**Kick-off: field robot that straddles a vegetable bed**

Growers and trial stations want a light self-driving carrier for leafy crops. It runs along one bed with its wheels in the furrows, steers by satellite and pulls a small hoe or carries a sensor. An operator walks behind or in the left furrow. We plan ten a year, at a middle price; growers will repair it themselves.

**Field**
- Furrow centres are 1,180 mm apart. Bed and crop need a free passage 850 mm wide and 550 mm high.
- Expect rain, mud and 0 to 40 °C, and slopes of 7 degrees, on which it must climb, stop and hold with its payload.

**Work**
- Payload 20 kg, on top or as a tool underneath. A tool pulls up to 390 N backward and 100 N sideways at the soil.
- Existing tools fit four M8 screws, 80 mm across by 400 mm along, on a face 750 to 780 mm above the furrow floor. For tall crops, that face must go up by at least 80 mm.
- Working speed is 0.5 m/s; between beds, at least 0.7 m/s.
- Three hours on a charge. The growers' chargers and our spares suit 24 V and 600 W of rated drive power.

**Transport**
- At most 120 kg without a tool, 1,800 mm wide and 1,400 mm long, to suit the trailer.
- With dead batteries, it must still roll by hand.

**Safety**
- A stop button within reach from behind and from the left furrow. Lost radio contact must cut drive power within 1 s.
- Fingers must be kept out of the drive train; opening it must take a tool.

**Making it**

We have a general metal shop with saws, lathes, machining centres, sheet cutting and folding, welding, painting and a few printers. Regular suppliers do castings, forgings, mouldings, extrusions, stampings, tube bending, gears, heat treatment, plating, rubber and circuit boards.

# The design

**What the soil asks of the drive**

I size for 123 kg: 103 kg of robot, the heavier of two mass estimates (the other is 90 kg), and 20 kg of payload.

- Rolling on soil: 0.1 × 123 × 9.81 = 121 N.
- With full draft: 121 + 390 = 511 N. At a tyre radius of 258 mm, that is 66 N m at each of two driven wheels. The side pull acts 0.42 m behind their axle and the castors swivel freely, so one wheel bears 100 × 0.42 / 1.18 × 0.258 = 9 N m more: 75 N m.
- The same up 7 degrees adds 147 N: 85 N m each, for short spells, and 94 N m on one with the side pull.
- Grip: about two thirds of the robot's weight and half of the payload's, 770 N, stand on the driven wheels. Full draft needs 511 / 770 = 0.66, more than the 0.4 to 0.6 that soil gives.

Grip is the scarce thing, so weight belongs over the driven wheels.

**Layout over the bed**

| Choice | Option | At the brief's limits | Result |
|---|---|---|---|
| Running gear | Two driven wheels in front, two castors behind | Up to 75 N m a wheel, grip 0.66 | Chosen; it steers by wheel speeds |
| | Four driven, steered wheels | Grip 0.39, but some 14 kg more: 117 of 120 kg before any steering gear | Loses |
| Motor place | On the wheel's axis | The 110 mm gearhead, its output 20 mm above its middle, hangs 183 mm above the furrow | Loses; it would drag through the next bed's crop |
| | Above the lower rails, with a chain | The gearhead is 328 mm above the furrow | Chosen |
| Battery | Lithium, about 10 kg | 23 kg less in front; grip needed rises to about 0.85 | Loses without ballast |
| | Two 12 V, 60 Ah lead batteries, 33 kg | Their weight stands almost over the drive axle | Chosen for the model; too small for three hours at full draft |
| Frame | One weldment | Needs separate legs anyway to change height | Loses |
| | Bolted deck on two side units | Each unit is built and repaired alone | Chosen |

Each castor swivels 597 mm from the robot's middle, 12 mm outboard of the middle between its rails. When both swing inward on reversing, 2 × (597 − 60 − 110) = 854 mm stays free; midway between the rails it would be 830, and the bed needs 850. The outer nuts clear the rail by 1.3 mm, so each castor is bolted to its plate before the plate goes under the rails.

**Deck and tool mounting**

The deck is 40 × 40 × 2 square tube, 1,200 × 980 mm, its top at 810 mm. Two 6 mm plates welded under the middle bearer carry the tool at 764 mm.

With the deck at its highest, the soil is 864 mm below that face. One tool bolt then bears 390 × 864 / 400 / 2 + 100 × 864 / 80 / 2 + 49 = 1.0 kN. It sits 20 mm outside the bearer and bends the 60 mm wide plate: 1,010 × 20 / 360 mm³ = 56 MPa, where soft metal beside that weld bears about 90. Draft, payload and side pull bend the bearer by 96 + 25 + 13 = 134 N m at the tool plates; over 3,668 mm³ that is 37 MPa, where soft metal beside a weld bears about 65. The side pull also twists it by 89 N m, so both its ends have cleats on both sides.

**Legs that change height**

A 35 mm tube slides in a 40 mm sleeve. Holes at 50 mm pitch give two higher settings, 100 mm in all. Two M8 bolts draw each leg against one wall of its sleeve and take up the play. The overlap falls from 207 to 107 mm at the top.

**From motor to tyre**

Each side has a 300 W motor of 0.96 N m at 3,000 rpm. Three spur stages give 50 : 1 and an 18 : 36 chain doubles it. At 80 % efficiency, the wheel gets 0.96 × 100 × 0.8 = 77 N m, rated as 75, and 90 at peak. Speed is 30 rpm × 1.62 m = 0.81 m/s.

- **Gears:** the output gives about 40 N m, which is 77 / 2 plus the chain's losses. That puts 40 / 0.027 = 1,480 N on the last teeth, which are 22 mm wide; they are case-hardened.
- **Chain:** 90 N m / 72.9 mm = 1.24 kN at peak. An 08B chain breaks at 17.8 kN.
- **Idlers:** the wheel also brakes and reverses, so either run may be slack. Each run has an idler, with a plastic block between them. From the middle of its slots, the motor slides back by up to 12 mm to tension the chain.
- **Axle:** through the inner wheel bearing, 15.5 mm from the axle plate, this pull alone puts up to 1,240 × 15.5 / 98 = 196 MPa of bending in the 10 mm axle. It is 42CrMo4.
- **Brakes:** 0.5 N m on each motor shaft gives 0.5 × 100 × 2 / 0.258 = 388 N at the tyres, against 147 N on the slope. Two turns of a thumb screw under each motor free the wheel.

**Materials and processes for ten robots a year**

| Pieces | Material | Process | What it asks of the shape |
|---|---|---|---|
| Deck beams, cleats | 6063-T6 | Saw, drill | Stock sections; rivet nuts in thin walls |
| Leg heads, sleeves, legs, rails | 6061-T6 | Saw, drill, weld | Heads are milled inside after welding |
| Hoops | 6061-T6 tube | Bend in T4, then age to T6 | One 80 mm radius |
| Deck, motor and castor plates, box lid | 5052-H32 | Laser; lid folded | Flat outlines |
| Control box, battery trays | 5052-H32 | Laser, fold | Box corners welded shut |
| Motor brackets; axle and guide plates | S235 | Laser; brackets folded | One thickness a piece |
| Wheel centre | A356 | Sand cast, mill | Parted at mid-plane, stock on seats |
| Rim | 6063-T6 | Extruded, rolled | Constant section |
| Gear and motor cases | 6061-T6 | Mill | Too few for die casting |
| Gears and shafts | 16MnCr5 | Turn, cut teeth, harden, grind | Ground bearing seats |
| Hubs, mast feet and posts | 6061-T6 | Turn | Round |
| Axle and idler spacers | Stainless 303 | Turn | Parted from bar |
| Chain guards | Clear PETG | Laser, fold hot, cement | Flat blanks |
| Receiver housing | PA12 | Nylon powder printing | One open side, to let the powder out |

Tyres, castors, chains, small sprockets, bearings, seals, motor parts, brakes, batteries, drivers, computer, aerials, switches and glands are bought.

**Stopping and wiring**

The model's left and right are as seen from in front, so the operator's left furrow is on the control box's side. One stop button is on that box's rear wall, for use from behind and from the left furrow: 980 − 817 = 163 mm ahead of the robot's rear end, and 590 − 493 = 97 mm inboard of the furrow's middle. The other serves the right furrow, at the rear of the model's left side beam, 120 mm ahead of the rear end. In the beam's front half it would be 680 mm ahead, more than many arms manage from behind the castor. They act on two relay channels that open the contactor and drop the brakes. A watchdog opens the same loop 0.4 s after the computer's last pulse, which follows the radio frames.

Each plus post has a 50 A fuse. A motor draws 16.5 A at rated load from its 20 A driver. One cable a side carries three phases and nine small cores to a keyed plug on the motor. Split glands let leads enter the box with their plugs on.

**Assembly and service**

Weld the frames and wheels, then finish the leg heads and hub seats. Bolt up the deck. Build each side unit with castor, gearmotor, wheel, chain and guard, and slide its leg heads over the deck's track bars. Plug in the motors and set the batteries in last. For a puncture, the lower guard half comes off, the chain is opened at its link, and the wheel drops out downward.

**Check against the brief**

| Target | Verdict |
|---|---|
| Furrow centres 1,180 mm | Met: drive wheels 1,180, castor swivels 1,194 |
| Passage 850 × 550 mm | Height met: about 650 under the hanging spare wire. Width met: 963 between bolt ends, and 854 near the ground when castors swing inward on reversing |
| Tool face and screws | Met: 764 mm, four M8 |
| Raise by 80 mm | Met: 100 mm |
| 20 kg, 390 N, 100 N | Torque has no reserve, 75 of 75 N m rated: the motor sprocket must go from 18 to 16 teeth, for 84 N m and 0.72 m/s. Tool plates and bearer met for steady load, 56 of 90 and 37 of 65 MPa; fatigue beside their welds is to be worked out before release. On top, 20 kg bend the bearer by only 196 × 0.9 / 4 = 44 N m, but the model has no fastening for them yet; legs at their highest setting to be tested; **missed** for grip at full draft, which needs 0.66 where soil gives 0.4 to 0.6: the tyres slip first |
| 0.5 and 0.7 m/s | Met: 0.81 m/s, and 0.72 with the smaller sprocket |
| 24 V, 600 W | Met: two 12 V batteries in series, two 300 W motors |
| Three hours | Met by estimate when only rolling, at 200 W: 600 of 1,440 Wh. **Missed** at steady full draft: about 200 + 390 × 0.5 / 0.61 = 520 W (0.61 is the efficiency from battery to tyre) empties 80 % in 2.2 h at best |
| 7 degrees | Brakes met, 388 N against 147 N; torque met with payload, (121 + 147) × 0.258 / 2 = 35 of 75 N m; with full draft it takes 85 of 90 N m at peak, to be tested, and with the side pull 94, **missed** until the smaller sprocket gives 101; grip **missed** for that, 658 / 770 = 0.85 or more; with payload alone it needs (121 + 147) / (770 − 108) = 0.40, all that loose soil gives, so ballast is needed there (see below); that grip and tipping to be tested. Software stops it at 8 |
| 120 kg | Met by estimate: 90 to 103 kg; to be weighed |
| 1,800 × 1,400 mm | Met: 1,632 × 1,188 mm |
| Rolls by hand | The release screws free the brakes; the push needed to turn the gears is to be tested |
| Stop buttons, radio loss | Rear button met from behind; reach to it from the left furrow, 163 mm ahead of the robot's rear end, reach to the other from the right furrow, 120 mm ahead, and timing to be tested |
| Finger guard | Fixed by screws; to be tested with a probe |
| Rain, mud, 0 to 40 °C | To be tested |
| Middle price | Not costed |

One more point is open: with an 850 mm bed, the motors reach 61 mm over the next bed's edge, 331 mm above the furrow. They brush tall leaves there. The buyer must say whether the crop bears that; if not, the motors must sit higher or further inboard.

**To do next**

None of these is done yet; all hold up the model's release.

1. Fit lithium batteries of at least 520 × 3 / 0.8 / 24 = 81 Ah that the growers' chargers and the present trays suit, with ballast up to the present 33 kg to keep the grip. Lead ones give about a fifth less at 22 A and would need some 100 Ah: 22 kg more, or 125 of 120 kg.
2. Ask the buyer whether less pull will do on loose soil, and none up the steepest slopes. A grip of 0.4 leaves 0.4 × 770 − 121 = 187 N on the level; 7 degrees take 147 N of it, and the weight that moves to the castors (centre of mass some 0.6 m up, axles 0.82 m apart) another 0.4 × 147 × 0.6 / 0.82 = 43 N. That leaves nothing, even with payload alone: if it must climb on such soil, it needs more ballast over the drive axle, for which the limit of 120 kg leaves 17 kg.
3. Fit motor sprockets of 16 teeth, add a fastening for payload on top, and work out the fatigue beside the welds of tool plates and bearer.

design.py (build123d, millimetres) builds the pieces and their assembly, and ends with product, the parts list, where each made piece names the folder of its shop programs. Its other words: bodies: what moves as one, the first standing still; joins: how the copies of a body hold; joints: a tree, each at 0 in the pose drawn; stops: copies that meet at the end of a range; couples: gears, screws, belts and cables; followers: pushed along until they touch; rolls: how it runs on the floor; cables: drawn only; order: each copy with the way it comes from, and how far; show: about six seconds of the product at work; along: threaded on before the wire is fixed; carries: the load of its use; yearly: how many are made in a year; spec: the ratings, loads, sizes and flows of such a product; drives: what moves each axis; tools: tool points with their payload. Part 1 of 5:

FILE: design.py
"""Bed-straddling field robot: a deck on two side units, each with a chain-driven wheel and a castor."""

import math

from build123d import *


# x runs across the bed, y from the front legs to the rear. An x without a sign holds for both sides. Left is at -x, as seen from in front: the operator's right.
SIDES = (-1, 1)
LEAD_IN = 0.5
SHEET, PLATE = 3, 6
PITCH = {3: 0.5, 4: 0.7, 5: 0.8, 6: 1, 8: 1.25, 10: 1.5, 12: 1.75}
CLEAR = {3: 3.4, 4: 4.5, 5: 5.5, 6: 6.6, 8: 9, 10: 11}

# Deck
TUBE, WALL = 40, 2
DECK_W, LEG_SPAN, DECK_TOP = 1200, 940, 810
DECK_Z = DECK_TOP - TUBE / 2
BEAM_UNDER = DECK_TOP - TUBE
PLATE_TOP = DECK_TOP + SHEET
BEARER_L = LEG_SPAN - TUBE
SIDE_BEAM_X, BEARER_X = (DECK_W - TUBE) / 2, 220
CLEAT, CLEAT_T, CLEAT_L, CLEAT_HOLE, CLEAT_SCREWS = 40, 6, 36, 22, (-9, 9)  # two screws a leg keep the corner square
CLEAT_CORNERS = [(SIDE_BEAM_X - TUBE / 2, -1), (BEARER_X + TUBE / 2, 1), (TUBE / 2, 1)]  # x of the corner, way of the leg on the cross beam
RIVET_NUTS = {3: (5, 8.5), 4: (6, 10), 5: (7, 12), 6: (9, 14)}  # hole, length
CLINCH_NUTS = {4: (5.4, 7.9, 2), 6: (8.7, 11, 4)}  # hole, body, height
# An implement is bolted with four M8 to two plates that are welded across the middle bearer's underside; cleats on both sides keep the bearer from twisting
TOOL_Y, TOOL_PLATE, TOOL_HOLES = LEG_SPAN / 2, (110, 60), (80, 400)
PAYLOAD, DRAFT, SIDE_PULL = 20, 390, 100
BLOCK, BLOCK_L, BLOCK_SCREWS = TUBE - 2 * WALL - 0.2, 15, 18  # block in the middle bearer's ends
DECK_PLATE_X = (BEARER_X - TUBE / 2, DECK_W / 2)
DECK_PLATE_Y = (TUBE / 4, LEG_SPAN - TUBE / 4)  # they lap over the cross beams
DECK_SCREWS_Y = {BEARER_X: (90, 560, 860), SIDE_BEAM_X: (255, 560, 860)}
BATTERY_DRAIN = (180, 96)  # window in tray and deck, between a battery's pads
BOX_VENT = (220, 316)  # window in the deck, through which air cools the box's floor

# P-clips for the cables
P_CLIP_D = 10  # diameter of the cable, pipe or hose that it holds
P_CLIP_W = 12  # width of the steel band
P_CLIP_T = 0.8  # thickness of the band
P_CLIP_LINER = 1.5  # thickness of the rubber under the band
P_CLIP_BEND = 1.5  # inner radius of the upper leg's bend
P_CLIP_HOLE = 5.3  # screw hole
P_CLIP_HX = 13.0  # from the bundle's axis to the screw
P_CLIP_END = 19.0  # from the bundle's axis to the legs' end
P_CLIP_RUN = 5.34  # straight rubber on the lower leg
P_CLIP_ARC = 285  # how far the rubber goes round the loop
P_CLIP_WIDE = 14.4  # width over the rubber
CLIP_LEGS, CLIP_AXIS = 2 * P_CLIP_T + 0.2, P_CLIP_D / 2 + P_CLIP_LINER + P_CLIP_T
HANK_AT, CROSSING_Y, DROP_Y = (-230, 66), 550, 232  # where the spare wire hangs, and where the two motor cables are clipped
RISER_AT = (-325, 160)  # this clip holds the left motor's cable too short to reach the chain; it is let out when the legs are set higher

# Legs
LEG_X = 510
HEAD_H, HEAD_WALL, HEAD_Z, HEAD_OUT, HEAD_IN = 55, 5, 710, 587, 412  # channel; HEAD_IN is the mitre's lower end
HEAD_SLOT, HEAD_LEAD = 31, 1  # the channel's inside is milled to size after welding
BAR_PLAY, BAR_LEAD = 0.3, 3  # the track bar is milled to width; the head's bolts close the play
BAR_W, BAR_H = HEAD_SLOT - BAR_PLAY, BEAM_UNDER - HEAD_Z - HEAD_WALL
BAR_WINDOW, BAR_WINDOW_Z, BAR_EYE_X = (108, 30), 747, 406  # a long and a round window
BAR_BOLTS_X, BAR_TAP = (440, 570), 18
SLEEVES = {5: (8, 5.3), 6: (12, 6.4), 8: (12, 8.4)}  # crush sleeves where screws cross tubes: outside, bore
SLEEVE_HOLE = {d: outside + 0.2 for d, (outside, _) in SLEEVES.items()}
HEAD_BOLT_Z, HEAD_BOLT_STEP = 724, 48
HEAD_BOLTS_X = [LEG_X + k * HEAD_BOLT_STEP for k in (-2, -1, 0, 1)]
GUSSET, GUSSET_Y, GUSSET_NIB = LEG_X - TUBE / 2 - HEAD_IN, -16, 3
SLEEVE_Z = 443
LOWER, LOWER_Z = 35, (206, 650)
LEG_PLAY = TUBE - 2 * WALL - LOWER  # the bolts draw the leg against the sleeve's inboard wall
RAIL, RAIL_TOP = 25, 296
RAIL_Z, RAIL_UNDER = RAIL_TOP - RAIL / 2, RAIL_TOP - RAIL
HOOP_X, HOOP_Z, HOOP_R, HOOP_FOOT = 660, 675, 80, 250
# Leg bolts and hoop screws move by whole holes: the deck stands at its lowest, and can be set one or two holes higher
LEG_PITCH = 50
LEG_HOLES_Z = [HOOP_Z - k * LEG_PITCH for k in range(7, 0, -1)]
SLEEVE_HOLES_Z = [z for z in (*LEG_HOLES_Z, HOOP_Z) if z > SLEEVE_Z]
LEG_BOLTS_Z = (SLEEVE_HOLES_Z[0], SLEEVE_HOLES_Z[2])
HOOP_REACH = HOOP_X - LEG_X - TUBE / 2
HOOP_PLUG, HOOP_PLUG_L = RAIL - 2 * WALL - 0.2, 20
MID_X = (LEG_X + HOOP_X) / 2
RAIL_GAUGE = HOOP_X - LEG_X
TIE_W = RAIL_GAUGE + RAIL  # the plates that tie the two rails

# Drive wheel; z runs outboard from the tyre's middle. Rim and tyre: ETRTO 54-406.
WHEEL_X, AXLE_Y, WHEEL_R, TYRE_W = 590, 50, 258, 54
BEAD_R, RIM_IN, RIM_OUT, RIM_W, RIM_WELL = 203, 193, 210, 32, 197
RIM_SECTION = [(RIM_IN, 14), (RIM_OUT, RIM_W / 2), (RIM_OUT, 13.5), (BEAD_R, 13), (BEAD_R, 9), (RIM_WELL, 6)]  # one half
KNOBS, KNOB_H, CASING = 40, 3, 4
RING_IN, RING_W, RIM_PLAY = 178, 20, 0.05
SPOKE_TIP, SPOKE_HALF, SPOKE_WAIST = 186, 20, 58  # the ribs' middle line: at the ring, and between two spokes
RIB_W, RIB_T, WEB_T = 11, 18, 7
BOSS_D, BOSS_Z, BOSS_ENDS, BOSS_FILLET, CAST_STOCK = 80, (-20, 24), (58, 48), 6, 2
TOOLING_R = 150  # three holes by which the casting is screwed down for milling
VALVE_D, VALVE_ANGLE = 8.5, 60
SPOKE_ANGLE = 20
HUB_D, HUB_FLANGE, HUB_Z = 34, 58, (-50, 40)
HUB_PCD, HUB_TAP = 44, 18  # six-bolt disc face, ISO 6 x M5 on 44
AXLE_D, AXLE_L, AXLE_THREAD = 10, 158, 21
SPACER_D, SPACER_BORE = 15, 10.2
AXLE_PLATES_X = (LEG_X + (RAIL + PLATE) / 2, HOOP_X - (RAIL + PLATE) / 2)
AXLE_PLAY, SPACER_END, SPACER_LEAD = 0.4, 20, 1.5  # the wheel slips in between its plates; the nuts then draw the rails in
SPACER_L = WHEEL_X + HUB_Z[0] - AXLE_PLATES_X[0] - PLATE / 2 - AXLE_PLAY / 2
AXLE_PLATE_Y, AXLE_SCREWS_Y, DROPOUT = (25, 95), (40, 80), 16

# Ball bearings, ISO 15, sealed on both sides, clearance C3: bore, outside, width, and the inner ring's outside
B6000, B6002, B6004, B608, B698 = (10, 26, 8, 15.1), (15, 32, 9, 20.4), (20, 42, 12, 27), (8, 22, 7, 12.5), (8, 19, 6, 11.5)
RACE = 0.8  # depth of the inner ring's raceway, drawn as a vee
# Wave washers behind the floating bearing of each gearmotor shaft: outside, inside, sheet, working height
WAVE_WASHERS = {B698: (18.6, 15.3, 0.25, 1), B6000: (25.6, 21.4, 0.3, 1.4), B6002: (31.6, 26.4, 0.4, 1.6)}  # free 1.9, 3.2 and 3.0

# Chain ISO 606 08B-1
CHAIN_PITCH, ROLLER_D, CHAIN_IN, CHAIN_OUT, CHAIN_W, CHAIN_H, CHAIN_PIN = 12.7, 8.51, 7.75, 11.3, 17, 11.8, 4.45
CHAIN_LINKS, MOTOR_TEETH, WHEEL_TEETH = 94, 18, 36
CHAIN_X = WHEEL_X + HUB_Z[0] + PLATE / 2
SPROCKET_T, SPROCKET_L, SPROCKET_HUB = 7.2, 24, 45
SPROCKET_WINDOW, SPROCKET_WINDOWS_R = 34, 45  # six in the wheel sprocket
# Two toothless idlers bend the runs by 20 degrees each and bear 430 N at peak torque; the runs pass 40 apart
IDLER_D, UPPER_IDLER_Y, LOWER_IDLER = 50, 232, (262, RAIL_Z)
IDLER_X, IDLER_SPACER = CHAIN_X - B608[2] / 2, (20, 12, 8.4)  # the spacer's foot, top and bore
IDLER_SPACER_L = IDLER_X - AXLE_PLATES_X[0] - PLATE / 2
GUIDE_SCREWS_Y, GUIDE_R = (230, 294), 18
DIVIDER, DIVIDER_SCREWS, DIVIDER_ANGLE = (60, 20, 25), 32, 20  # block between the runs, which carries the upper one when it is slack

# Chain guard: an upper and a lower half of clear sheet shut each chain in and leave it in view. They lie against axle plate and guide plate, and stand on the rail
GUARD_T, GUARD_W, GUARD_SEAM = 2, 27, 0.2  # sheet; width over both cheeks; cemented seams
GUARD_SPLIT, GUARD_PLAY, GUARD_GAP = 1, 0.4, 2  # between the halves; round the axle's spacer; round what else passes a cheek
GUARD_X, GUARD_BEND = AXLE_PLATES_X[0] + PLATE / 2 + GUARD_W, 2 * GUARD_T  # its outboard face; outer radius of its folds
GUARD_FRONT, GUARD_REAR, GUARD_SLOPE = 90, 50, 18  # its walls from the axle and from the motor's shaft at its rearmost; rise of the two long walls
GUARD_MOUTH = 14  # the notch for the small sprocket's hub opens forward by this, so that the upper half comes off under the leg's sleeve
GUARD_FOOT, GUARD_HOLE = 32, 5.5  # the feet reach over the rail; their holes leave the sheet room to grow
RAIL_FOOT_Y, PLATE_FOOT_Y, LOWER_FOOT_Y = (98, 193), (375, 492), (98, 335)  # the upper half's two, and the lower half's
UPPER_SCREW_Y, LOWER_SCREWS_Y = 145, (115, 320)  # the upper half's second screw passes the motor plate

# Gearmotor; z runs outboard from the mounting face, y is up
MOTOR_X, MOTOR_Y, MOTOR_Z = 568, 442, 383
CASE, CASE_R, CORNER = 110, 8, 43
CASE_SPLIT, CASE_END, FLANGE_END, FLANGE_BOSS = 48, 92, 104, 110
MOUNT_TAP, CASE_TAP = 19, 14
FRONT_DOWELS, REAR_DOWELS, DOWEL_D, DOWEL_L = [(-48, 31), (48, -31)], [(48, 31), (-48, -31)], 5, 12
DOWEL_SLOT = 7  # the second dowel of each pair enters a slot that points at the first, so their distance may scatter
STAGES = [(0.6, 18, 75), (0.8, 18, 72), (1, 18, 54)]  # module, pinion, wheel: 50 to 1
BACKLASH, GEAR_ROOM = 0.06, 1.5
CENTRES = [m * (a + b) / 2 for m, a, b in STAGES]
TIPS = [(m * (a + 2), m * (b + 2)) for m, a, b in STAGES]
OUTPUT_AT, LAYSHAFT_ANGLE = (0, 20), 30
SECOND_AT = (-CENTRES[2] * math.sin(math.radians(LAYSHAFT_ANGLE)), OUTPUT_AT[1] - CENTRES[2] * math.cos(math.radians(LAYSHAFT_ANGLE)))
FIRST_ANGLE = math.atan2(SECOND_AT[1], SECOND_AT[0]) + math.acos((CENTRES[0] ** 2 + math.hypot(*SECOND_AT) ** 2 - CENTRES[1] ** 2) / (2 * CENTRES[0] * math.hypot(*SECOND_AT)))
FIRST_AT = (CENTRES[0] * math.cos(FIRST_ANGLE), CENTRES[0] * math.sin(FIRST_ANGLE))
FRONT_FLOOR, REAR_FLOOR, RELIEF, CHAMBER = 21, 62, 1, 98
FRONT_ROOMS = [((0, 0), CHAMBER), (OUTPUT_AT, TIPS[2][1] + 2 * GEAR_ROOM)]
REAR_ROOMS = [((0, 0), CHAMBER), (SECOND_AT, TIPS[1][1] + 2 * GEAR_ROOM), (FIRST_AT, TIPS[0][1] + 2 * GEAR_ROOM)]
SEAL, SEAL_LIP_D, SHAFT_WAY = (20, 35, 7), 31, 17  # shaft seal DIN 3760 AS, with dust lip
PRESS, FIT_GEAR, FIT_N7 = 0.03, 0.015, 0.015  # interference of plugs, of the second gear and of the hub's outer rings
FIT_M5, FIT_K5 = 0.009, 0.005  # of the inner rings on the output shaft, and on the faster ones
FIT_H7 = 0.01  # play of the gearmotor's outer rings, which slide in their seats
BOND = 0.03  # play of bonded seats
# Shafts: the first end's z, then (diameter, z where that step ends)
OUTPUT_STEPS = (-29, [(20 + FIT_M5, FRONT_FLOOR), (25, 23), (TIPS[2][1], 45), (19, CASE_SPLIT), (15 + FIT_M5, CASE_SPLIT + B6002[2])])
SECOND_STEPS = (FRONT_FLOOR - B6000[2], [(10 + FIT_K5, FRONT_FLOOR), (13, 22.5), (TIPS[2][0], 45.5), (15, 64), (12 + FIT_GEAR, 76), (11, CASE_END), (8 + FIT_K5, CASE_END + B698[2])])
FIRST_STEPS = (REAR_FLOOR - B698[2], [(8 + FIT_K5, REAR_FLOOR), (11, 63.5), (TIPS[1][0], 76.5), (12, 78), (10 - BOND, CASE_END), (8 + FIT_K5, CASE_END + B698[2])])
STATOR_D, STATOR_BORE, STATOR_Z, WINDING = 70, 51, (117, 144), 5
ROTOR_D, ROTOR_BORE, ROTOR_Z = 49.8, 40, (115, 146)
STATOR_SLOTS, ROTOR_POLES = 18, 12
HALL_PITCH = 120 / (ROTOR_POLES / 2)  # the Hall sensors stand 120 electrical degrees apart, at neighbouring slots
REAR_WALL, HOUSING_END, BRAKE_Z, COVER_END, MOTOR_END = 152, 161, 164, 238, 246
PLUG_FLANGE, PLUG_PANEL, PLUG_SEAT = (86, 2), (68, 1), (72, 6)  # the bright plug in the motor's end: diameter, depth
ROTOR_STEPS = (77.5, [(TIPS[0][0], 86.5), (9, 100), (15 + FIT_K5, FLANGE_BOSS), (19, ROTOR_Z[0] - 3), (44, ROTOR_Z[0]), (ROTOR_BORE - BOND, ROTOR_Z[1]), (14, REAR_WALL), (10 + FIT_K5, REAR_WALL + B6000[2] + 1), (8 - 0.02, 218)])
SECOND_WHEEL_STEPS = (64, [(TIPS[1][1], 76)])
FIRST_WHEEL_STEPS = (78, [(TIPS[0][1], 86), (20, 90)])
# Keys DIN 6885 A: shaft diameter, width, length, depth in the shaft, depth in the hub, z of the middle
OUTPUT_KEY, SECOND_KEY, FIRST_KEY, BRAKE_KEY = (20, 6, 20, 3.5, 2.8, -16), (12, 4, 10, 2.5, 1.8, 70), (10, 3, 10, 1.8, 1.4, 84), (8, 2, 8, 1.2, 1, 172)
MOTOR, MOTOR_R, MOTOR_FOOT, FLUTE_AT, FLUTE_R = 104, 6, 8, 49, 14
WINDING_ROOM, COVER_BORE, SPIGOT, SPIGOT_PLAY = 67, 90, 2, 0.1
COVER_SCREW, COVER_TAP = 35, 11
HOLLOW_D, HOLLOW_DEEP, HOLLOW_GRID = 16, 52, (82, 44)  # eight blind holes lighten the stator housing; the flange shuts them
LEAD_HOLE, LEAD_AT, LEAD_DEEP, BUSH_WALL = 12, (0, 34), 20, 0.7
BRAKE_D, BRAKE_L, BRAKE_PCD, BRAKE_FLANGE, BRAKE_DISC, BRAKE_HUB = 56, 32, 48, 3, 5, (14, 10)
BRAKE_SCREWS = [(BRAKE_PCD / 2 * math.cos(math.radians(a)), BRAKE_PCD / 2 * math.sin(math.radians(a))) for a in (90, 210, 330)]
# Hand release: two turns of a thumb screw under the motor tilt the brake's yoke, and the robot can be pushed
YOKE, YOKE_Z, YOKE_ARM, YOKE_PIN, YOKE_SWING = (32, 2, 7), 27, (10, 19), 4, 12  # inner radius, strip, width; pivot on the brake
RELEASE_Z, RELEASE_L, RELEASE_HEAD = BRAKE_Z + YOKE_Z - YOKE_ARM[1] + 2, 20, (24, 5)  # thumb screw DIN 653 M6
ENCODER_Z, ENCODER_D, READER, READER_SCREWS = BRAKE_Z + BRAKE_L + SHEET, 20.4, (35, 25, 10), [(-14, -27.7), (14, -27.7)]
PHASE_STRIP, SIGNAL_STRIP = (-30.5, 3, 7, 3.2), (30.5, 9, 3.5, 2.4)  # terminal strips under the end cap: x, poles, pitch, wire entry
STRIP_W, STRIP_H, STRIP_EAR, ENTRY_ROWS, ENTRY_DEEP = 12, 13, 7, 6, 4
OUTLET, OUTLET_R, OUTLET_Z, OUTLET_AXIS = (36, 28, 3), 4, 186, 14  # the angled socket's flange: across, along, thick
OUTLET_WAY, OUTLET_OFFSET, OUTLET_SCREW, OUTLET_BUSH_L = 14, 5, 13, 11
COUPLING, MOTOR_PLUG = (17, 10), (22, 52)  # M17 x 1 and its length; the plug's diameter and length
BRACKET_T, BRACKET_W, BRACKET_UP, BRACKET_REACH = 4, 128, 60, 86
WEB_WINDOW, FOOT_WINDOW, FOOT_WINDOW_AT = (62, 100), (42, 42), 57  # in the bracket, between the gearhead's screws and between the foot's bolts
BRACKET_DOWN = MOTOR_Z - RAIL_TOP - PLATE
FOOT_BOLTS = [(y, z) for y in (-35, 35) for z in (24, 62)]  # across and along the motor
MOTOR_PLATE_L, MOTOR_PLATE_BOLTS, MOTOR_SLOT = 180, 156, 24  # sliding the motor back takes up 2 % of chain wear

# Castor
CASTOR_Y, CASTOR_D, CASTOR_W, TRAIL = 810, 220, 65, 60
CASTOR_OUT = 12  # outboard of the middle between the rails, so that castors that swing inward leave the bed its 850
CASTOR_X = MID_X + CASTOR_OUT
CASTOR_H = RAIL_UNDER - PLATE
CASTOR_TOP, CASTOR_HOLES, CASTOR_T, RACE_D, RACE_H, FORK_IN = (110, 140), (80, 105), 3, 86, 14, 76
FORK_BEAD, FORK_BEAD_ENDS = (14, 2.5), [(30, -42), (53, -122)]  # pressed rib down each fork leg: width and height; y and z under the plate
CASTOR_PLATE_Y, CLAMP_BOLTS = (690, 912), 150  # the bolts' heads pass the corners of the castor's plate
TOP_PLATE_T = 4  # it only backs the clamp nuts; the castor bears on the under plate

# Batteries
BATTERY, BATTERY_X, BATTERY_Y, LEDGE = (242, 175, 172), 465, 130, (5, 10.5)  # EN 50342-2 LN2; the hold-down ledges B13 lie within the width
BATTERY_LID, BATTERY_RIM = 22, (10, 2.5)  # the lid's height; height and reach of the rim where it is sealed on
POSTS, POST_D, POST_H, POST_WELL, POST_REACH, POST_COVER = [(92, -55), (92, 55)], 18, 18, 14, 28, 24
TRAY_T, TRAY_LIP, TRAY_L = 2, 14, 216
CLAMP, CLAMP_SCREWS = (110, 25, 20), (90, 196)
FOAM, FOAM_SET = 6, 4  # closed-cell foam of pads and gasket: free, and squeezed by a third
PAD, PADS_Y = (220, 30), 68

# Control box
BOX, BOX_T, BOX_AT = (296, 336, 143), 1.5, (393, 610)
GASKET_W, LID_H, LID_PLAY = 10, 42, 3
LID = (BOX[0] + 2 * (BOX_T + LID_PLAY), BOX[1] + 2 * (BOX_T + LID_PLAY), LID_H)
LID_TOP = BOX[2] + FOAM_SET + BOX_T
LATCHES_Y, LATCH_RIVETS_Z, KEEPER_Z = (-95, 95), (84, 96), 124
RIB_PITCH, LID_RIB, LID_FRAME_H = LATCHES_Y[1] / 2, 4, 36  # rim and ribs round the lid's skirt
KEEPER_RIVETS_Z = (KEEPER_Z - 9, KEEPER_Z + 9)
GLAND_THREAD, POD_GLAND = 20, 16  # split glands, M20 and M16 x 1.5: leads go through with their plugs on
GLAND_Z, FRONT_GLANDS_X, LEFT_GLANDS_Y = 82, (-115, 15, 50, 85), (-60, -20, 20, 60)
PANEL_Z, PANEL_HOLE, PANEL_DEEP = 76, 22.3, 47  # 22 mm holes, IEC 60947-5-1
PANEL_XS = STOP_X, ISOLATOR_X, SOCKET_X, RESET_X = 100, 5, -116, 52
CHASSIS, CHASSIS_GAP, CHASSIS_BOLTS = (280, 320), 8, (250, 296)
CHASSIS_TOP = BOX_T + CHASSIS_GAP + SHEET
# Units on the chassis plate: width, length, height, and where they stand
DRIVER, DRIVERS_AT = (96, 150, 45), [(-82, -58), (22, -58)]
CONTACTOR, CONTACTOR_AT = (44, 74, 55), (106, -102)
FUSES, FUSES_AT, FUSE_WAYS, FUSE_PITCH, FUSE_ROWS, BARRIER = (50, 118, 34), (106, -4), 5, 18, 28, (2, 12)
MINUS_BAR, MINUS_BAR_AT, MINUS_PITCH = (22, 110, 14), (-62, 143), 20
CONVERTER, CONVERTER_AT = (48, 76, 24), (106, 95)
COMPUTER, COMPUTER_AT = (66, 112, 30), (32, 84)
BOARD, BOARD_AT, BOARD_HOLES, STANDOFF_L = (126, 106, 1.6), (-72, 75), (116, 96), 10
BOARD_WINDOW = (100, 90)  # in the chassis plate, under the board
EAR, EAR_T, TERMINAL_H, PORT_L = 12, 2, 4, 8  # the units' screw ears, terminals and sockets
PLUG_H, PLUG_PITCH = 7, {"XH": 2.5, "VH": 3.96}  # keyed headers on the board, JST XH and VH
# Series and ways of each header, by the last word of its name: leads that fit the same header have the same pin-out
PLUG_KINDS = {"brake": ("XH", 2), "contactor": ("XH", 2), "reset": ("XH", 3), "sensors": ("XH", 4), "driver": ("XH", 5), "computer": ("XH", 6),
              "supply": ("VH", 2), "rail": ("VH", 3), "tap": ("VH", 3), "loop": ("VH", 4)}
BOARD_PLUGS = {"left driver": (-36, -46), "left sensors": (-18, -46), "battery tap": (0, -46), "right sensors": (18, -46), "right driver": (36, -46), "computer": (-40, -33),
               "left brake": (-44, 46), "right brake": (-29, 46), "contactor": (-14, 46), "stop loop": (2, 46), "reset": (17, 46), "supply": (32, 46), "drive rail": (46, 46)}

# Aerials and sensors
FOOT_D, FOOT_T, FOOT_CONE, FOOT_H, FOOT_SCREWS = 100, 8, (56, 34), 34, 76
STUD_D, STUD_L = 12, 18
ANTENNA_Y, ANTENNA_D, ANTENNA_Z, ANTENNA_H, ANTENNA_RIM = 100, 180, 935, 62, 36
ANTENNA_STUD, ANTENNA_PITCH = 15.875, 25.4 / 11  # 5/8-11 UNC
POST_STEPS = (-STUD_L, [(STUD_D, 0), (25, ANTENNA_Z - DECK_TOP - FOOT_H), (ANTENNA_STUD, ANTENNA_Z - DECK_TOP - FOOT_H + 16)])
TERMINAL_Y, TERMINAL, TERMINAL_Z, TERMINAL_LEAN = 285, (168, 26, 114), 930, 16
TERMINAL_RIBS, TERMINAL_RIB = 60, (12, 6, 64)  # three upright ribs on its back: pitch and size
STAND_STEPS = (-STUD_L, [(STUD_D, 0), (18, TERMINAL_Z - PLATE_TOP - FOOT_H), (8, TERMINAL_Z - PLATE_TOP - FOOT_H + 12)])
AERIALS, AERIAL_L = [(8, 2), (70, 5)], 232  # x on the terminal, lean
POD, POD_AT, POD_WALL, HOOD_H, HOOD_LAP = (70, 60, 66), (-322, 420), 2.5, 56, 12  # white housing of the satellite receiver
POD_SCREWS, RECEIVER = 44, (44, 44, 12)
IMU, IMU_AT = (36, 84, 22), (-262, 425)
USB_HUB, USB_HUB_AT = (42, 104, 18), (-372, 340)
STATION, STATION_Y = (68, 92, 53), 860  # second stop button, outside at the rear of the left side beam, where it is seen and reached from the furrow
CAMERA, CAMERA_X, CAMERA_TILT, CAMERA_SCREWS, CAMERA_EAR_Z = (52, 24, 28), 92, 25, 36, 8
PLUG, PLUG_Y, PLUG_SCREWS, PLUG_RISE = (16, 37, 81), 275, 19, 22  # a mated pair of the SB 50 pattern


# ---------------------------------------------------------------- features that many pieces share
UP = (Align.CENTER, Align.CENTER, Align.MIN)
DOWN = (Align.CENTER, Align.CENTER, Align.MAX)
X, Y, Z = Vector(1, 0, 0), Vector(0, 1, 0), Vector(0, 0, 1)


def facing(point, way):
    """A place whose z axis points that way."""
    return Plane(origin=point, z_dir=way).location


def grid(across, along):
    return [(i * across / 2, j * along / 2) for j in SIDES for i in SIDES]


def square_tube(side):
    with BuildSketch(mode=Mode.PRIVATE) as section:
        RectangleRounded(side, side, WALL)
        Rectangle(side - 2 * WALL, side - 2 * WALL, mode=Mode.SUBTRACT)
    return section.sketch


def drill(points, way, d, depth):
    """Holes that start at the points and run that way."""
    with Locations(*[facing(p, way) for p in points]):
        Cylinder(d / 2, depth, align=UP, mode=Mode.SUBTRACT)


def seat(points, way, d, depth, lead=LEAD_IN):
    """Bores with a lead-in chamfer."""
    drill(points, way, d, depth)
    with Locations(*[facing(p, way) for p in points]):
        Cone(d / 2 + lead, d / 2, lead, align=UP, mode=Mode.SUBTRACT)


def rivet_nut_holes(points, way, d):
    seat(points, way, RIVET_NUTS[d][0], WALL)


def seat_size(bearing):
    return bearing[1] + FIT_H7


def floating_depth(bearing):
    return bearing[2] + WAVE_WASHERS[bearing][3]


def core_size(d):
    return round(d - PITCH[d] + 0.01, 1)


def tap(points, way, d, depth):
    """Blind metric threads, drilled three pitches deeper."""
    drill(points, way, d, depth)
    drill(points, way, core_size(d), depth + 3 * PITCH[d])


def at_z(points, z):
    return [(x, y, z) for x, y in points]


def shaft_outline(shaft):
    """(radius, z) along a stepped shaft, with a chamfer on every outer corner."""
    z, steps = shaft
    radii, points = [0] + [d / 2 for d, _ in steps] + [0], []
    for k, (d, end) in enumerate(steps):
        r = d / 2
        first, last = (min(LEAD_IN, max(r - radii[k + n], 0) / 2) for n in (0, 2))
        points += [(r - first, z), (r, z + first)] if first else [(r, z)]
        points += [(r, end - last), (r - last, end)] if last else [(r, end)]
        z = end
    return points


def shaft_section(shaft):
    outline = shaft_outline(shaft)
    return half_section([(0, outline[0][1]), *outline, (0, outline[-1][1])])


def half_section(points):
    """A closed (radius, z) outline, to be revolved about z."""
    with BuildSketch(Plane.XZ, mode=Mode.PRIVATE) as section:
        with BuildLine():
            Polyline(*points, close=True)
        make_face()
    return section.sketch


def polar(r, degrees):
    return (r * math.cos(math.radians(degrees)), r * math.sin(math.radians(degrees)))


def tooth_gaps(module, teeth, z):
    """The gaps of an involute gear, 20 degrees, with a tooth on +x."""
    pitch_r = module * teeth / 2
    base, root, top = pitch_r * math.cos(math.radians(20)), pitch_r - 1.25 * module, pitch_r + 1.05 * module

    def involute(r):
        angle = math.acos(base / max(r, base))
        return math.tan(angle) - angle

    def flank(r, way):
        return polar(r, way * math.degrees((math.pi * module / 2 + BACKLASH) / (2 * pitch_r) + involute(r) - involute(pitch_r)))

    low = max(base, root)
    with BuildSketch(mode=Mode.PRIVATE) as gap:
        with BuildLine():
            for way in SIDES:
                ThreePointArc(flank(low, way), flank(pitch_r, way), flank(top, way))
                if low > root:
                    Line(flank(root, way), flank(low, way))
            Line(flank(root, -1), flank(root, 1))
            Polyline(flank(top, -1), (top + module, 0), flank(top, 1))
        make_face()
    with BuildSketch(Plane.XY.offset(z), mode=Mode.PRIVATE) as gaps:
        with PolarLocations(0, teeth, start_angle=180 / teeth):
            add(gap.sketch)
    return gaps.sketch


def step_span(shaft, k):
    z, steps = shaft
    return (steps[k - 1][1] if k else z, steps[k][1])


def cut_teeth(shaft, k, module, teeth):
    z0, z1 = step_span(shaft, k)
    extrude(tooth_gaps(module, teeth, z0), z1 - z0, dir=Z, mode=Mode.SUBTRACT)


def key_outline(key):
    """A key's outline on the floor of its seat, which lies toward +x."""
    d, width, length, in_shaft, _, z = key
    with BuildSketch(Plane((d / 2 - in_shaft, 0, z), x_dir=Z, z_dir=X), mode=Mode.PRIVATE) as outline:
        SlotOverall(length, width)
    return outline.sketch


def cut_keyway(key, z0, z1):
    d, width, _, _, in_hub, _ = key
    with Locations((0, 0, z0)):
        Box(d / 2 + in_hub, width, z1 - z0, align=(Align.MIN, Align.CENTER, Align.MIN), mode=Mode.SUBTRACT)


def pitch_radius(teeth):
    return CHAIN_PITCH / 2 / math.sin(math.pi / teeth)


def sprocket_outline(teeth):
    """ISO 606 teeth, with a roller's seat on +x."""
    p, seat_r, flank_r = pitch_radius(teeth), 0.52 * ROLLER_D, 0.12 * ROLLER_D * (teeth + 2)
    tip_r, half = p + 0.2 * CHAIN_PITCH, math.radians(67 - 45 / teeth)
    end = Vector(p - seat_r * math.cos(half), seat_r * math.sin(half))
    centre = Vector(p - (seat_r + flank_r) * math.cos(half), (seat_r + flank_r) * math.sin(half))
    turn = math.atan2(centre.Y, centre.X) - math.acos((centre.length ** 2 + tip_r ** 2 - flank_r ** 2) / (2 * centre.length * tip_r))
    tip = Vector(polar(tip_r, math.degrees(turn)))
    on = centre + ((end + tip) / 2 - centre).normalized() * flank_r
    with BuildSketch(mode=Mode.PRIVATE) as outline:
        with BuildLine():
            for k in range(teeth):
                def place(v, way=1, k=k):
                    return Vector(v.X, way * v.Y).rotate(Axis.Z, k * 360 / teeth)
                ThreePointArc(place(end, -1), place(Vector(p - seat_r, 0)), place(end))
                for way in SIDES:
                    ThreePointArc(place(end, way), place(on, way), place(tip, way))
                Line(place(tip), place(tip, -1, k + 1))
        make_face()
    return outline.sketch


def folded_section(plane, width, height, t, one_leg=False):
    """A U of sheet, inside radius t, that stands on the plane's x axis; or only its half with the leg at -x."""
    with BuildSketch(plane, mode=Mode.PRIVATE) as section:
        with Locations((0, height + 2 * t)):
            RectangleRounded(width, 2 * height + 4 * t, 2 * t)
            RectangleRounded(width - 2 * t, 2 * height + 2 * t, t, mode=Mode.SUBTRACT)
        Rectangle(width, height, align=(Align.MAX if one_leg else Align.CENTER, Align.MIN), mode=Mode.INTERSECT)
    return section.sketch


def fold_pan(size, t):
    """A pan on z = 0 with four sides folded up; the corners close to a narrow seam."""
    w, l, h = size
    extrude(folded_section(Plane.XZ, w, h, t), l / 2 - 3 * t, both=True)
    extrude(folded_section(Plane.YZ, l, h, t), w / 2 - 3 * t, both=True)
    with Locations((0, 0, 0)):
        Box(w - 4 * t, l - 4 * t, t, align=UP)
    with Locations(*[(s * (w - t) / 2, 0, 3 * t) for s in SIDES]):
        Box(t, l - 2 * t - 0.4, h - 3 * t, align=UP)
    with Locations(*[(0, s * (l - t) / 2, 3 * t) for s in SIDES]):
        Box(w - 2 * t - 0.4, t, h - 3 * t, align=UP)


def ear_holes(size):
    return [(0, s * (size[1] - EAR) / 2) for s in SIDES]


def shifted(points, by):
    return [(x + by[0], y + by[1]) for x, y in points]


def turned_across(points):
    return [(y, x) for x, y in points]


def chain_pins(idler_z):
    """Steps the pins round the loop in (y, z); gives them and how far the last falls short of the first."""
    idler = (IDLER_D + ROLLER_D) / 2
    wheels = [(Vector(AXLE_Y, WHEEL_R), pitch_radius(WHEEL_TEETH)), (Vector(LOWER_IDLER), -idler),
              (Vector(MOTOR_Y, MOTOR_Z + OUTPUT_AT[1]), pitch_radius(MOTOR_TEETH)), (Vector(UPPER_IDLER_Y, idler_z), -idler)]
    headings = [math.atan2((b - a).Y, (b - a).X) - math.asin((q - r) / (b - a).length) for (a, r), (b, q) in zip(wheels, wheels[1:] + wheels[:1])]
    turns = [(-math.pi / 2, headings[0]), headings[0:2], (headings[1], headings[2] % math.tau), (headings[2], headings[3]), (headings[3], -math.pi / 2)]
    path = [(c.X + r * math.sin(a + (b - a) * k / 200), c.Y - r * math.cos(a + (b - a) * k / 200)) for (c, r), (a, b) in zip(wheels + wheels[:1], turns) for k in range(201)]
    path += path[1:]
    pins, k = [path[0]], 0
    while len(pins) <= CHAIN_LINKS:
        while math.dist(path[k + 1], pins[-1]) < CHAIN_PITCH or math.dist(path[k + 1], pins[-1]) < math.dist(path[k], pins[-1]):
            k += 1
        (ay, az), (by, bz), (py, pz) = path[k], path[k + 1], pins[-1]
        run = math.dist(path[k], path[k + 1])
        uy, uz = (by - ay) / run, (bz - az) / run
        along = (py - ay) * uy + (pz - az) * uz
        along += math.sqrt(CHAIN_PITCH ** 2 - math.dist(path[k], pins[-1]) ** 2 + along ** 2)
        pins.append((ay + uy * along, az + uz * along))
        path[k] = pins[-1]
    return pins[:-1], pins[-1][1] - pins[0][1]


def set_upper_idler():
    """The height of the upper idler at which a new chain closes with the motor in the middle of its slots."""
    low, high = RAIL_TOP + IDLER_D, MOTOR_Z + OUTPUT_AT[1]
    for _ in range(24):
        middle = (low + high) / 2
        low, high = (middle, high) if chain_pins(middle)[1] > 0 else (low, middle)
    return middle


UPPER_IDLER = (UPPER_IDLER_Y, set_upper_idler())
CHAIN_PINS = chain_pins(UPPER_IDLER[1])[0]
DIVIDER_AT = tuple(round((a + b) / 2) for a, b in zip(UPPER_IDLER, LOWER_IDLER))


# ---------------------------------------------------------------- deck
def cross_beam(inner):
    """Along x; inner is the way to the deck's middle."""
    with BuildPart() as beam:
        extrude(Plane.YZ * square_tube(TUBE), DECK_W / 2, both=True)
        bolts = [(s * x, 0, TUBE / 2) for s in SIDES for x in BAR_BOLTS_X]
        drill(bolts, -Z, CLEAR[8], TUBE)
        drill(bolts, -Z, SLEEVE_HOLE[8], WALL)
        rivet_nut_holes([(s * (x + way * CLEAT_HOLE), inner * TUBE / 2, z) for s in SIDES for x, way in CLEAT_CORNERS for z in CLEAT_SCREWS], -inner * Y, 6)
        block_screws = [(0, inner * TUBE / 2, s * BLOCK_SCREWS / 2) for s in SIDES]
        drill(block_screws, -inner * Y, CLEAR[5], TUBE)
        drill(block_screws, -inner * Y, SLEEVE_HOLE[5], WALL)
        if inner > 0:
            rivet_nut_holes([(CAMERA_X + s * CAMERA_SCREWS / 2, -TUBE / 2, CAMERA_EAR_Z) for s in SIDES], Y, 5)
    return beam.part


def make_front_beam():
    return cross_beam(1)


def make_rear_beam():
    return cross_beam(-1)


def long_beam(cleats, deck=(), foot=None, clips=(), plug=False, station=False):
    """Along y, with the deck's own y; cleats are the sides that take cleats, clips are (x, y) on the underside."""
    with BuildPart() as beam:
        extrude(Plane.XZ.offset(-TUBE / 2) * square_tube(TUBE), BEARER_L, dir=Y)
        for side in cleats:
            rivet_nut_holes([(side * TUBE / 2, y, z) for y in (TUBE / 2 + CLEAT_HOLE, LEG_SPAN - TUBE / 2 - CLEAT_HOLE) for z in CLEAT_SCREWS], -side * X, 6)
        if deck:
            rivet_nut_holes([(0, y, TUBE / 2) for y in deck], -Z, 5)
        if foot:
            rivet_nut_holes([(0, foot + s * FOOT_SCREWS / 2, TUBE / 2) for s in SIDES], -Z, 6)
        if clips:
            rivet_nut_holes([(x, y + P_CLIP_HX, -TUBE / 2) for x, y in clips], Z, 5)
        if plug:
            rivet_nut_holes([(TUBE / 2, PLUG_Y + s * PLUG_SCREWS / 2, 0) for s in SIDES], -X, 3)
            rivet_nut_holes([(TUBE / 2, DROP_Y - P_CLIP_HX, 0)], -X, 5)
        if station:
            rivet_nut_holes([(-TUBE / 2, STATION_Y + y, 0) for _, y in ear_holes(STATION)], X, 4)
    return beam.part


def make_left_side_beam():
    return long_beam([1], DECK_SCREWS_Y[SIDE_BEAM_X], station=True)


def make_right_side_beam():
    return long_beam([-1], DECK_SCREWS_Y[SIDE_BEAM_X], plug=True)


def make_left_bearer():
    return long_beam([-1], DECK_SCREWS_Y[BEARER_X], clips=[(HANK_AT[0] + BEARER_X, HANK_AT[1]), (0, CROSSING_Y)])


def make_right_bearer():
    return long_beam([1], DECK_SCREWS_Y[BEARER_X], foot=TERMINAL_Y)


def make_middle_bearer():
    """Its cable clip stands on top, clear of the implement."""
    return long_beam(SIDES, [CROSSING_Y + P_CLIP_HX], foot=ANTENNA_Y)


def make_tool_plate():
    with BuildPart() as plate:
        with BuildSketch():
            RectangleRounded(*TOOL_PLATE, 10)
            with GridLocations(TOOL_HOLES[0], 0, 2, 1):
                Circle(CLEAR[8] / 2, mode=Mode.SUBTRACT)
        extrude(amount=PLATE)
    return plate.part


def block_outline(side):
    with BuildSketch(mode=Mode.PRIVATE) as outline:
        RectangleRounded(side, side, WALL)
    return outline.sketch


def make_bearer_block():
    with BuildPart() as block:
        extrude(block_outline(BLOCK), -BLOCK_L)
        drill([(0, s * BLOCK_SCREWS / 2, 0) for s in SIDES], -Z, 5, BLOCK_L)
    return block.part


def make_cleat():
    with BuildPart() as cleat:
        with BuildSketch():
            Rectangle(CLEAT, CLEAT_T, align=Align.MIN)
            Rectangle(CLEAT_T, CLEAT, align=Align.MIN)
        extrude(amount=CLEAT_L / 2, both=True)
        drill([(CLEAT_HOLE, 0, z) for z in CLEAT_SCREWS], Y, CLEAR[6], CLEAT_T)
        drill([(0, CLEAT_HOLE, z) for z in CLEAT_SCREWS], X, CLEAR[6], CLEAT_T)
    return cleat.part


def clamp_screws(s):
    return shifted(grid(*CLAMP_SCREWS), (s * BATTERY_X, BATTERY_Y))


def deck_screws(s):
    return [(s * x, y) for x, ys in DECK_SCREWS_Y.items() for y in ys]


UNIT_SCREWS = shifted(ear_holes(IMU), IMU_AT) + shifted(turned_across(ear_holes(USB_HUB)), USB_HUB_AT)
RISER_SCREW = (RISER_AT[0], RISER_AT[1] + P_CLIP_HX)
POD_SCREWS_AT = shifted([(s * POD_SCREWS / 2, 0) for s in SIDES], POD_AT)
BOX_BOLTS_AT = shifted(grid(*CHASSIS_BOLTS), BOX_AT)


def deck_plate(s):
    """With the deck's own x and y."""
    with BuildPart() as plate:
        with BuildSketch():
            with Locations((s * sum(DECK_PLATE_X) / 2, sum(DECK_PLATE_Y) / 2)):
                RectangleRounded(DECK_PLATE_X[1] - DECK_PLATE_X[0], DECK_PLATE_Y[1] - DECK_PLATE_Y[0], 5)
            with Locations((s * BATTERY_X, BATTERY_Y)):
                RectangleRounded(*BATTERY_DRAIN, 20, mode=Mode.SUBTRACT)
            if s > 0:
                with Locations(BOX_AT):
                    RectangleRounded(*BOX_VENT, 20, mode=Mode.SUBTRACT)
        extrude(amount=SHEET)
        drill(at_z(deck_screws(s), 0), Z, CLEAR[5], SHEET)
        drill(at_z(clamp_screws(s), 0), Z, CLINCH_NUTS[6][0], SHEET)
        if s < 0:
            drill(at_z(UNIT_SCREWS + POD_SCREWS_AT, 0), Z, CLEAR[4], SHEET)
            drill([(*RISER_SCREW, 0)], Z, CLEAR[5], SHEET)
        else:
            drill(at_z(BOX_BOLTS_AT, 0), Z, CLEAR[5], SHEET)
            drill([(BEARER_X, TERMINAL_Y + k * FOOT_SCREWS / 2, 0) for k in SIDES], Z, CLEAR[6], SHEET)
    return plate.part


def make_left_deck_plate():
    return deck_plate(-1)


def make_right_deck_plate():
    return deck_plate(1)


# ---------------------------------------------------------------- legs; x runs outboard from the leg's axis, z is the height
def mitred_side(z0, z1):
    """The side view that head and track bar share: square outboard, 45 degrees inboard."""
    with BuildSketch(Plane.XZ, mode=Mode.PRIVATE) as side:
        with BuildLine():
            Polyline((HEAD_OUT - LEG_X, z0), (HEAD_OUT - LEG_X, z1), (HEAD_IN - LEG_X - (z1 - HEAD_Z), z1), (HEAD_IN - LEG_X - (z0 - HEAD_Z), z0), close=True)
        make_face()
    return side.sketch

def bar_window():
    with BuildSketch(Plane.XZ, mode=Mode.PRIVATE) as window:
        with Locations((sum(BAR_BOLTS_X) / 2 - LEG_X, BAR_WINDOW_Z)):
            RectangleRounded(*BAR_WINDOW, 12)
    return window.sketch


def make_track_bar():
    with BuildPart() as bar:
        extrude(mitred_side(BEAM_UNDER - BAR_H, BEAM_UNDER), BAR_W / 2, both=True)
        chamfer(bar.edges().filter_by(Axis.X).group_by(Axis.Z)[0], BAR_LEAD)
        drill([(x - LEG_X, -TUBE / 2, HEAD_BOLT_Z) for x in HEAD_BOLTS_X], Y, CLEAR[6], TUBE)
        drill([(BAR_EYE_X - LEG_X, -TUBE / 2, BAR_WINDOW_Z)], Y, BAR_WINDOW[1], TUBE)
        tap([(x - LEG_X, 0, BEAM_UNDER) for x in BAR_BOLTS_X], -Z, 8, BAR_TAP)
        extrude(bar_window(), BAR_W, both=True, mode=Mode.SUBTRACT)
    return bar.part


def make_leg_head():
    with BuildPart() as head:
        extrude(mitred_side(HEAD_Z, HEAD_Z + HEAD_H), TUBE / 2, both=True)
        with Locations((0, 0, HEAD_Z + HEAD_WALL)):
            Box(DECK_W, HEAD_SLOT, HEAD_H, align=UP, mode=Mode.SUBTRACT)
        chamfer(head.edges().filter_by(Axis.X).group_by(Axis.Z)[-1].sort_by(Axis.Y)[1:3], HEAD_LEAD)
        drill([(x - LEG_X, -TUBE / 2, HEAD_BOLT_Z) for x in HEAD_BOLTS_X], Y, CLEAR[6], TUBE)
    return head.part


def make_leg_sleeve():
    with BuildPart() as sleeve:
        extrude(Plane.XY.offset(SLEEVE_Z) * square_tube(TUBE), HEAD_Z - SLEEVE_Z)
        drill([(-TUBE / 2, 0, z) for z in SLEEVE_HOLES_Z], X, CLEAR[8], TUBE)
        drill([(TUBE / 2, 0, z) for z in SLEEVE_HOLES_Z], -X, SLEEVE_HOLE[8], WALL)
    return sleeve.part


def make_gusset():
    with BuildPart() as gusset:
        with BuildSketch():
            Polygon((0, 0), (-GUSSET, 0), (-GUSSET, -GUSSET_NIB), (-GUSSET_NIB, -GUSSET), (0, -GUSSET), align=None)
        extrude(amount=SHEET)
    return gusset.part


def make_lower_leg():
    with BuildPart() as leg:
        extrude(Plane.XY.offset(LOWER_Z[0]) * square_tube(LOWER), LOWER_Z[1] - LOWER_Z[0])
        drill([(-LOWER / 2, 0, z) for z in LEG_HOLES_Z], X, CLEAR[8], LOWER)
        drill([(LOWER / 2, 0, z) for z in LEG_HOLES_Z], -X, SLEEVE_HOLE[8], WALL)
    return leg.part


def make_hoop():
    """Starts on the sleeve's outer face."""
    with BuildPart() as hoop:
        with BuildLine(Plane.XZ) as path:
            FilletPolyline((0, 0), (HOOP_REACH, 0), (HOOP_REACH, HOOP_FOOT - HOOP_Z), radius=HOOP_R)
        sweep(Plane.YZ * square_tube(RAIL), path.wire())
    return hoop.part


def make_hoop_plug():
    with BuildPart() as plug:
        extrude(block_outline(HOOP_PLUG), -HOOP_PLUG_L)
        drill([(0, 0, 0)], -Z, 8, HOOP_PLUG_L)
    return plug.part


MOTOR_BOLTS_Y = [MOTOR_Y + s * MOTOR_PLATE_BOLTS / 2 for s in SIDES]
CLAMP_BOLTS_Y = [CASTOR_Y + s * CLAMP_BOLTS / 2 for s in SIDES]
GUARD_SCREWS = [(UPPER_SCREW_Y, RAIL_TOP, Z), (MOTOR_Y, RAIL_TOP + PLATE, Z), *[(y, RAIL_UNDER, -Z) for y in LOWER_SCREWS_Y]]  # y, the foot's seat, and the way that it faces


def lower_rail(between, cross_holes, guard=False):
    """Along y, with the robot's own y, between two uprights of that size. Its sleeves are welded in and dressed flush."""
    with BuildPart() as rail:
        extrude(Plane.XZ.offset(-between / 2) * square_tube(RAIL), LEG_SPAN - between, dir=Y)
        drill([(-RAIL / 2, y, 0) for y in cross_holes], X, SLEEVE_HOLE[6], RAIL)
        drill([(0, y, RAIL / 2) for y in MOTOR_BOLTS_Y], -Z, SLEEVE_HOLE[6], RAIL)
        drill([(0, y, RAIL / 2) for y in CLAMP_BOLTS_Y], -Z, CLEAR[8], RAIL)
        if guard:
            for y, _, way in GUARD_SCREWS:
                rivet_nut_holes([Y * y + way * RAIL / 2], -way, 4)
    return rail.part


def make_inner_rail():
    return lower_rail(LOWER, AXLE_SCREWS_Y + GUIDE_SCREWS_Y + LOWER_IDLER[:1], guard=True)


def make_outer_rail():
    return lower_rail(RAIL, AXLE_SCREWS_Y)


def make_castor_top_plate():
    """About the swivel axis."""
    with BuildPart() as plate:
        with BuildSketch():
            with Locations((0, sum(CASTOR_PLATE_Y) / 2 - CASTOR_Y)):
                RectangleRounded(TIE_W, CASTOR_PLATE_Y[1] - CASTOR_PLATE_Y[0], 4)
            with GridLocations(RAIL_GAUGE, CLAMP_BOLTS, 2, 2):
                Circle(CLEAR[8] / 2, mode=Mode.SUBTRACT)
        extrude(amount=TOP_PLATE_T)
    return plate.part


def make_castor_under_plate():
    """x runs outboard from between the rails."""
    with BuildPart() as plate:
        with BuildSketch():
            RectangleRounded(TIE_W, CLAMP_BOLTS + 2 * RAIL, 4)
            with GridLocations(RAIL_GAUGE, CLAMP_BOLTS, 2, 2):
                Circle(CLEAR[8] / 2, mode=Mode.SUBTRACT)
            with Locations(*shifted(grid(*CASTOR_HOLES), (CASTOR_OUT, 0))):
                Circle(CLEAR[10] / 2, mode=Mode.SUBTRACT)
            with Locations((CASTOR_OUT, 0)):
                Circle(CASTOR_HOLES[0] / 2 - 10, mode=Mode.SUBTRACT)
        extrude(amount=PLATE)
    return plate.part


def make_motor_plate():
    """x runs outboard from between the rails."""
    with BuildPart() as plate:
        with BuildSketch():
            RectangleRounded(TIE_W, MOTOR_PLATE_L, 4)
            with GridLocations(RAIL_GAUGE, MOTOR_PLATE_BOLTS, 2, 2):
                Circle(CLEAR[6] / 2, mode=Mode.SUBTRACT)
            with Locations(*[(MOTOR_X + along - MID_X, across) for across, along in FOOT_BOLTS]):
                SlotCenterToCenter(MOTOR_SLOT, CLEAR[8], rotation=90, mode=Mode.SUBTRACT)
            with Locations((LEG_X - MID_X, 0)):  # for the chain guard
                Circle(CLEAR[6] / 2, mode=Mode.SUBTRACT)
        extrude(amount=PLATE)
    return plate.part


def make_axle_plate():
    """About the axle; the slot opens downward, so the frame's weight keeps the axle home."""
    top = RAIL_TOP - WHEEL_R
    with BuildPart() as plate:
        with BuildSketch() as outline:
            Polygon((AXLE_PLATE_Y[0] - AXLE_Y, top), (AXLE_PLATE_Y[0] - AXLE_Y, -DROPOUT), (DROPOUT + 4, -DROPOUT),
                    (AXLE_PLATE_Y[1] - AXLE_Y, top - RAIL), (AXLE_PLATE_Y[1] - AXLE_Y, top), align=None)
            fillet(outline.vertices(), 4)
            with Locations((0, 0.1 - DROPOUT)):
                SlotCenterToCenter(2 * DROPOUT, AXLE_D + 0.3, rotation=90, mode=Mode.SUBTRACT)
            with Locations(*[(y - AXLE_Y, RAIL_Z - WHEEL_R) for y in AXLE_SCREWS_Y]):
                Circle(6 / 2, mode=Mode.SUBTRACT)
        extrude(amount=PLATE)
    return plate.part


DIVIDER_HOLES = shifted([polar(s * DIVIDER_SCREWS / 2, DIVIDER_ANGLE) for s in SIDES], DIVIDER_AT)


def make_guide_plate():
    """With the robot's own y and z; the lower idler's bolt goes on through the rail."""
    (y0, y1), (uy, uz) = GUIDE_SCREWS_Y, UPPER_IDLER
    with BuildPart() as plate:
        with BuildSketch() as outline:
            Polygon((y0 - 14, RAIL_UNDER), (y1 + 12, RAIL_UNDER), (y1 + 12, RAIL_TOP + 8), (uy + 10, uz + GUIDE_R + 8), (uy - 2 * GUIDE_R, uz - 6), (y0 - 14, RAIL_TOP + 12), align=None)
            fillet(outline.vertices(), 5)
            with Locations(UPPER_IDLER, LOWER_IDLER):
                Circle(SLEEVES[8][1] / 2, mode=Mode.SUBTRACT)
            with Locations(*DIVIDER_HOLES, *[(y, RAIL_Z) for y in GUIDE_SCREWS_Y]):
                Circle(6 / 2, mode=Mode.SUBTRACT)
        extrude(amount=PLATE)
    return plate.part


def divider_outline():
    with BuildSketch(mode=Mode.PRIVATE) as outline:
        SlotOverall(*DIVIDER[:2])
    return outline.sketch


def make_chain_divider():
    with BuildPart() as divider:
        extrude(divider_outline(), DIVIDER[2])
        drill([(s * DIVIDER_SCREWS / 2, 0, 0) for s in SIDES], Z, CLEAR[6], DIVIDER[2])
    return divider.part


IDLER_SPACER_OUTLINE = [(IDLER_SPACER[0] / 2, 0), (IDLER_SPACER[0] / 2, 5), (IDLER_SPACER[1] / 2, IDLER_SPACER_L - 2), (IDLER_SPACER[1] / 2, IDLER_SPACER_L)]


def make_idler_spacer():
    """Its wide foot takes the chain's pull; its top touches the inner ring only."""
    with BuildPart() as spacer:
        revolve(half_section([(IDLER_SPACER[2] / 2, 0), *IDLER_SPACER_OUTLINE, (IDLER_SPACER[2] / 2, IDLER_SPACER_L)]), Axis.Z)
    return spacer.part


# ---------------------------------------------------------------- drive wheel
def wheel_casting():
    """Boss, three ribbed spokes and ring as cast, parted at z = 0, with stock on the boss and round the ring."""
    tip = Vector(math.sqrt(SPOKE_TIP ** 2 - SPOKE_HALF ** 2), SPOKE_HALF).rotate(Axis.Z, -60)
    sag = tip.X - SPOKE_WAIST
    bow = (tip.Y ** 2 + sag ** 2) / (2 * sag)
    half_angle = math.degrees(math.asin(-tip.Y / bow))
    low, high, outside = BOSS_Z[0] - CAST_STOCK, BOSS_Z[1] + CAST_STOCK, RIM_IN + CAST_STOCK
    with BuildPart() as rib:
        with BuildSketch(Plane.XZ):
            with Locations((-bow, 0)):
                Ellipse(RIB_W / 2, RIB_T / 2)
        revolve(axis=Axis.Z, revolution_arc=2 * half_angle)
    with BuildPart() as casting:
        with BuildSketch(Plane.XZ):  # ring
            with BuildLine():
                Polyline((RING_IN + 5, -RING_W / 2), (outside, -RING_W / 2), (outside + 0.5, 0), (outside, RING_W / 2), (RING_IN + 5, RING_W / 2))
                ThreePointArc((RING_IN + 5, RING_W / 2), (RING_IN, 0), (RING_IN + 5, -RING_W / 2))
            make_face()
        revolve(axis=Axis.Z)
        with BuildSketch():  # web
            Circle(SPOKE_TIP + 4)
            with PolarLocations(SPOKE_WAIST + bow, 3, start_angle=60):
                Circle(bow, mode=Mode.SUBTRACT)
        extrude(amount=WEB_T / 2, both=True)
        with PolarLocations(SPOKE_WAIST + bow, 3, start_angle=60):
            add(rib.part.rotate(Axis.Z, -half_angle))
        with BuildSketch(Plane.XZ) as boss:
            Polygon((0, low), (BOSS_ENDS[0] / 2, low), (BOSS_D / 2, -WEB_T / 2), (BOSS_D / 2 + BOSS_FILLET, -WEB_T / 2), (BOSS_D / 2 + BOSS_FILLET, WEB_T / 2), (BOSS_D / 2, WEB_T / 2),
                    (BOSS_ENDS[1] / 2, high), (0, high), align=None)
            fillet(boss.vertices().group_by(Axis.X)[-2], BOSS_FILLET)
        revolve(axis=Axis.Z)
    return casting.part


HUB_HOLES = [polar(HUB_PCD / 2, a) for a in range(0, 360, 60)]
SPOKES = range(0, 360, 120)
TOOLING_HOLES = [polar(TOOLING_R, a) for a in SPOKES]


def cut_valve_hole():
    drill([(*polar(RING_IN - 2, VALVE_ANGLE), 0)], Vector(polar(1, VALVE_ANGLE)), VALVE_D, BEAD_R - RING_IN)


def make_wheel_centre():
    with BuildPart() as centre:
        add(wheel_casting())
        with Locations((0, 0, BOSS_Z[0])):
            Cylinder(RIM_IN - RIM_PLAY, BOSS_Z[1] - BOSS_Z[0], align=UP, mode=Mode.INTERSECT)
        seat([(0, 0, BOSS_Z[0])], Z, HUB_D, BOSS_Z[1] - BOSS_Z[0])
        tap(at_z(HUB_HOLES, BOSS_Z[0]), Z, 5, HUB_TAP)
        drill(at_z(TOOLING_HOLES, -WEB_T / 2), Z, CLEAR[6], WEB_T)
        cut_valve_hole()
    return centre.part


RIM_OUTLINE = RIM_SECTION + [(r, -z) for r, z in reversed(RIM_SECTION)]


def make_rim():
    with BuildPart() as rim:
        revolve(half_section(RIM_OUTLINE), Axis.Z)
        cut_valve_hole()
    return rim.part


HUB_STEPS = (HUB_Z[0], [(HUB_D - 0.04, HUB_Z[0] + PLATE), (HUB_FLANGE, BOSS_Z[0]), (HUB_D - 0.04, HUB_Z[1])])
HUB_BORE, HUB_SEAT = 21, B6000[1] - FIT_N7


def make_hub():
    with BuildPart() as hub:
        revolve(shaft_section(HUB_STEPS), Axis.Z)
        drill([(0, 0, HUB_Z[0])], Z, HUB_BORE, HUB_Z[1] - HUB_Z[0])
        seat([(0, 0, HUB_Z[0])], Z, HUB_SEAT, B6000[2])
        seat([(0, 0, HUB_Z[1])], -Z, HUB_SEAT, B6000[2])
        drill(at_z(HUB_HOLES, HUB_Z[0] + PLATE), Z, CLEAR[5], BOSS_Z[0] - HUB_Z[0] - PLATE)
    return hub.part


def make_wheel_sprocket():
    with BuildPart() as sprocket:
        extrude(sprocket_outline(WHEEL_TEETH), PLATE, dir=Z)
        drill([(0, 0, 0)], Z, HUB_D, PLATE)
        drill(at_z(HUB_HOLES, 0), Z, CLEAR[5], PLATE)
        drill([(*polar(SPROCKET_WINDOWS_R, a), 0) for a in range(30, 360, 60)], Z, SPROCKET_WINDOW, PLATE)
    return sprocket.part


def make_axle():
    with BuildPart() as axle:
        Cylinder(AXLE_D / 2, AXLE_L)
        chamfer(axle.edges().filter_by(GeomType.CIRCLE), 1)
    return axle.part
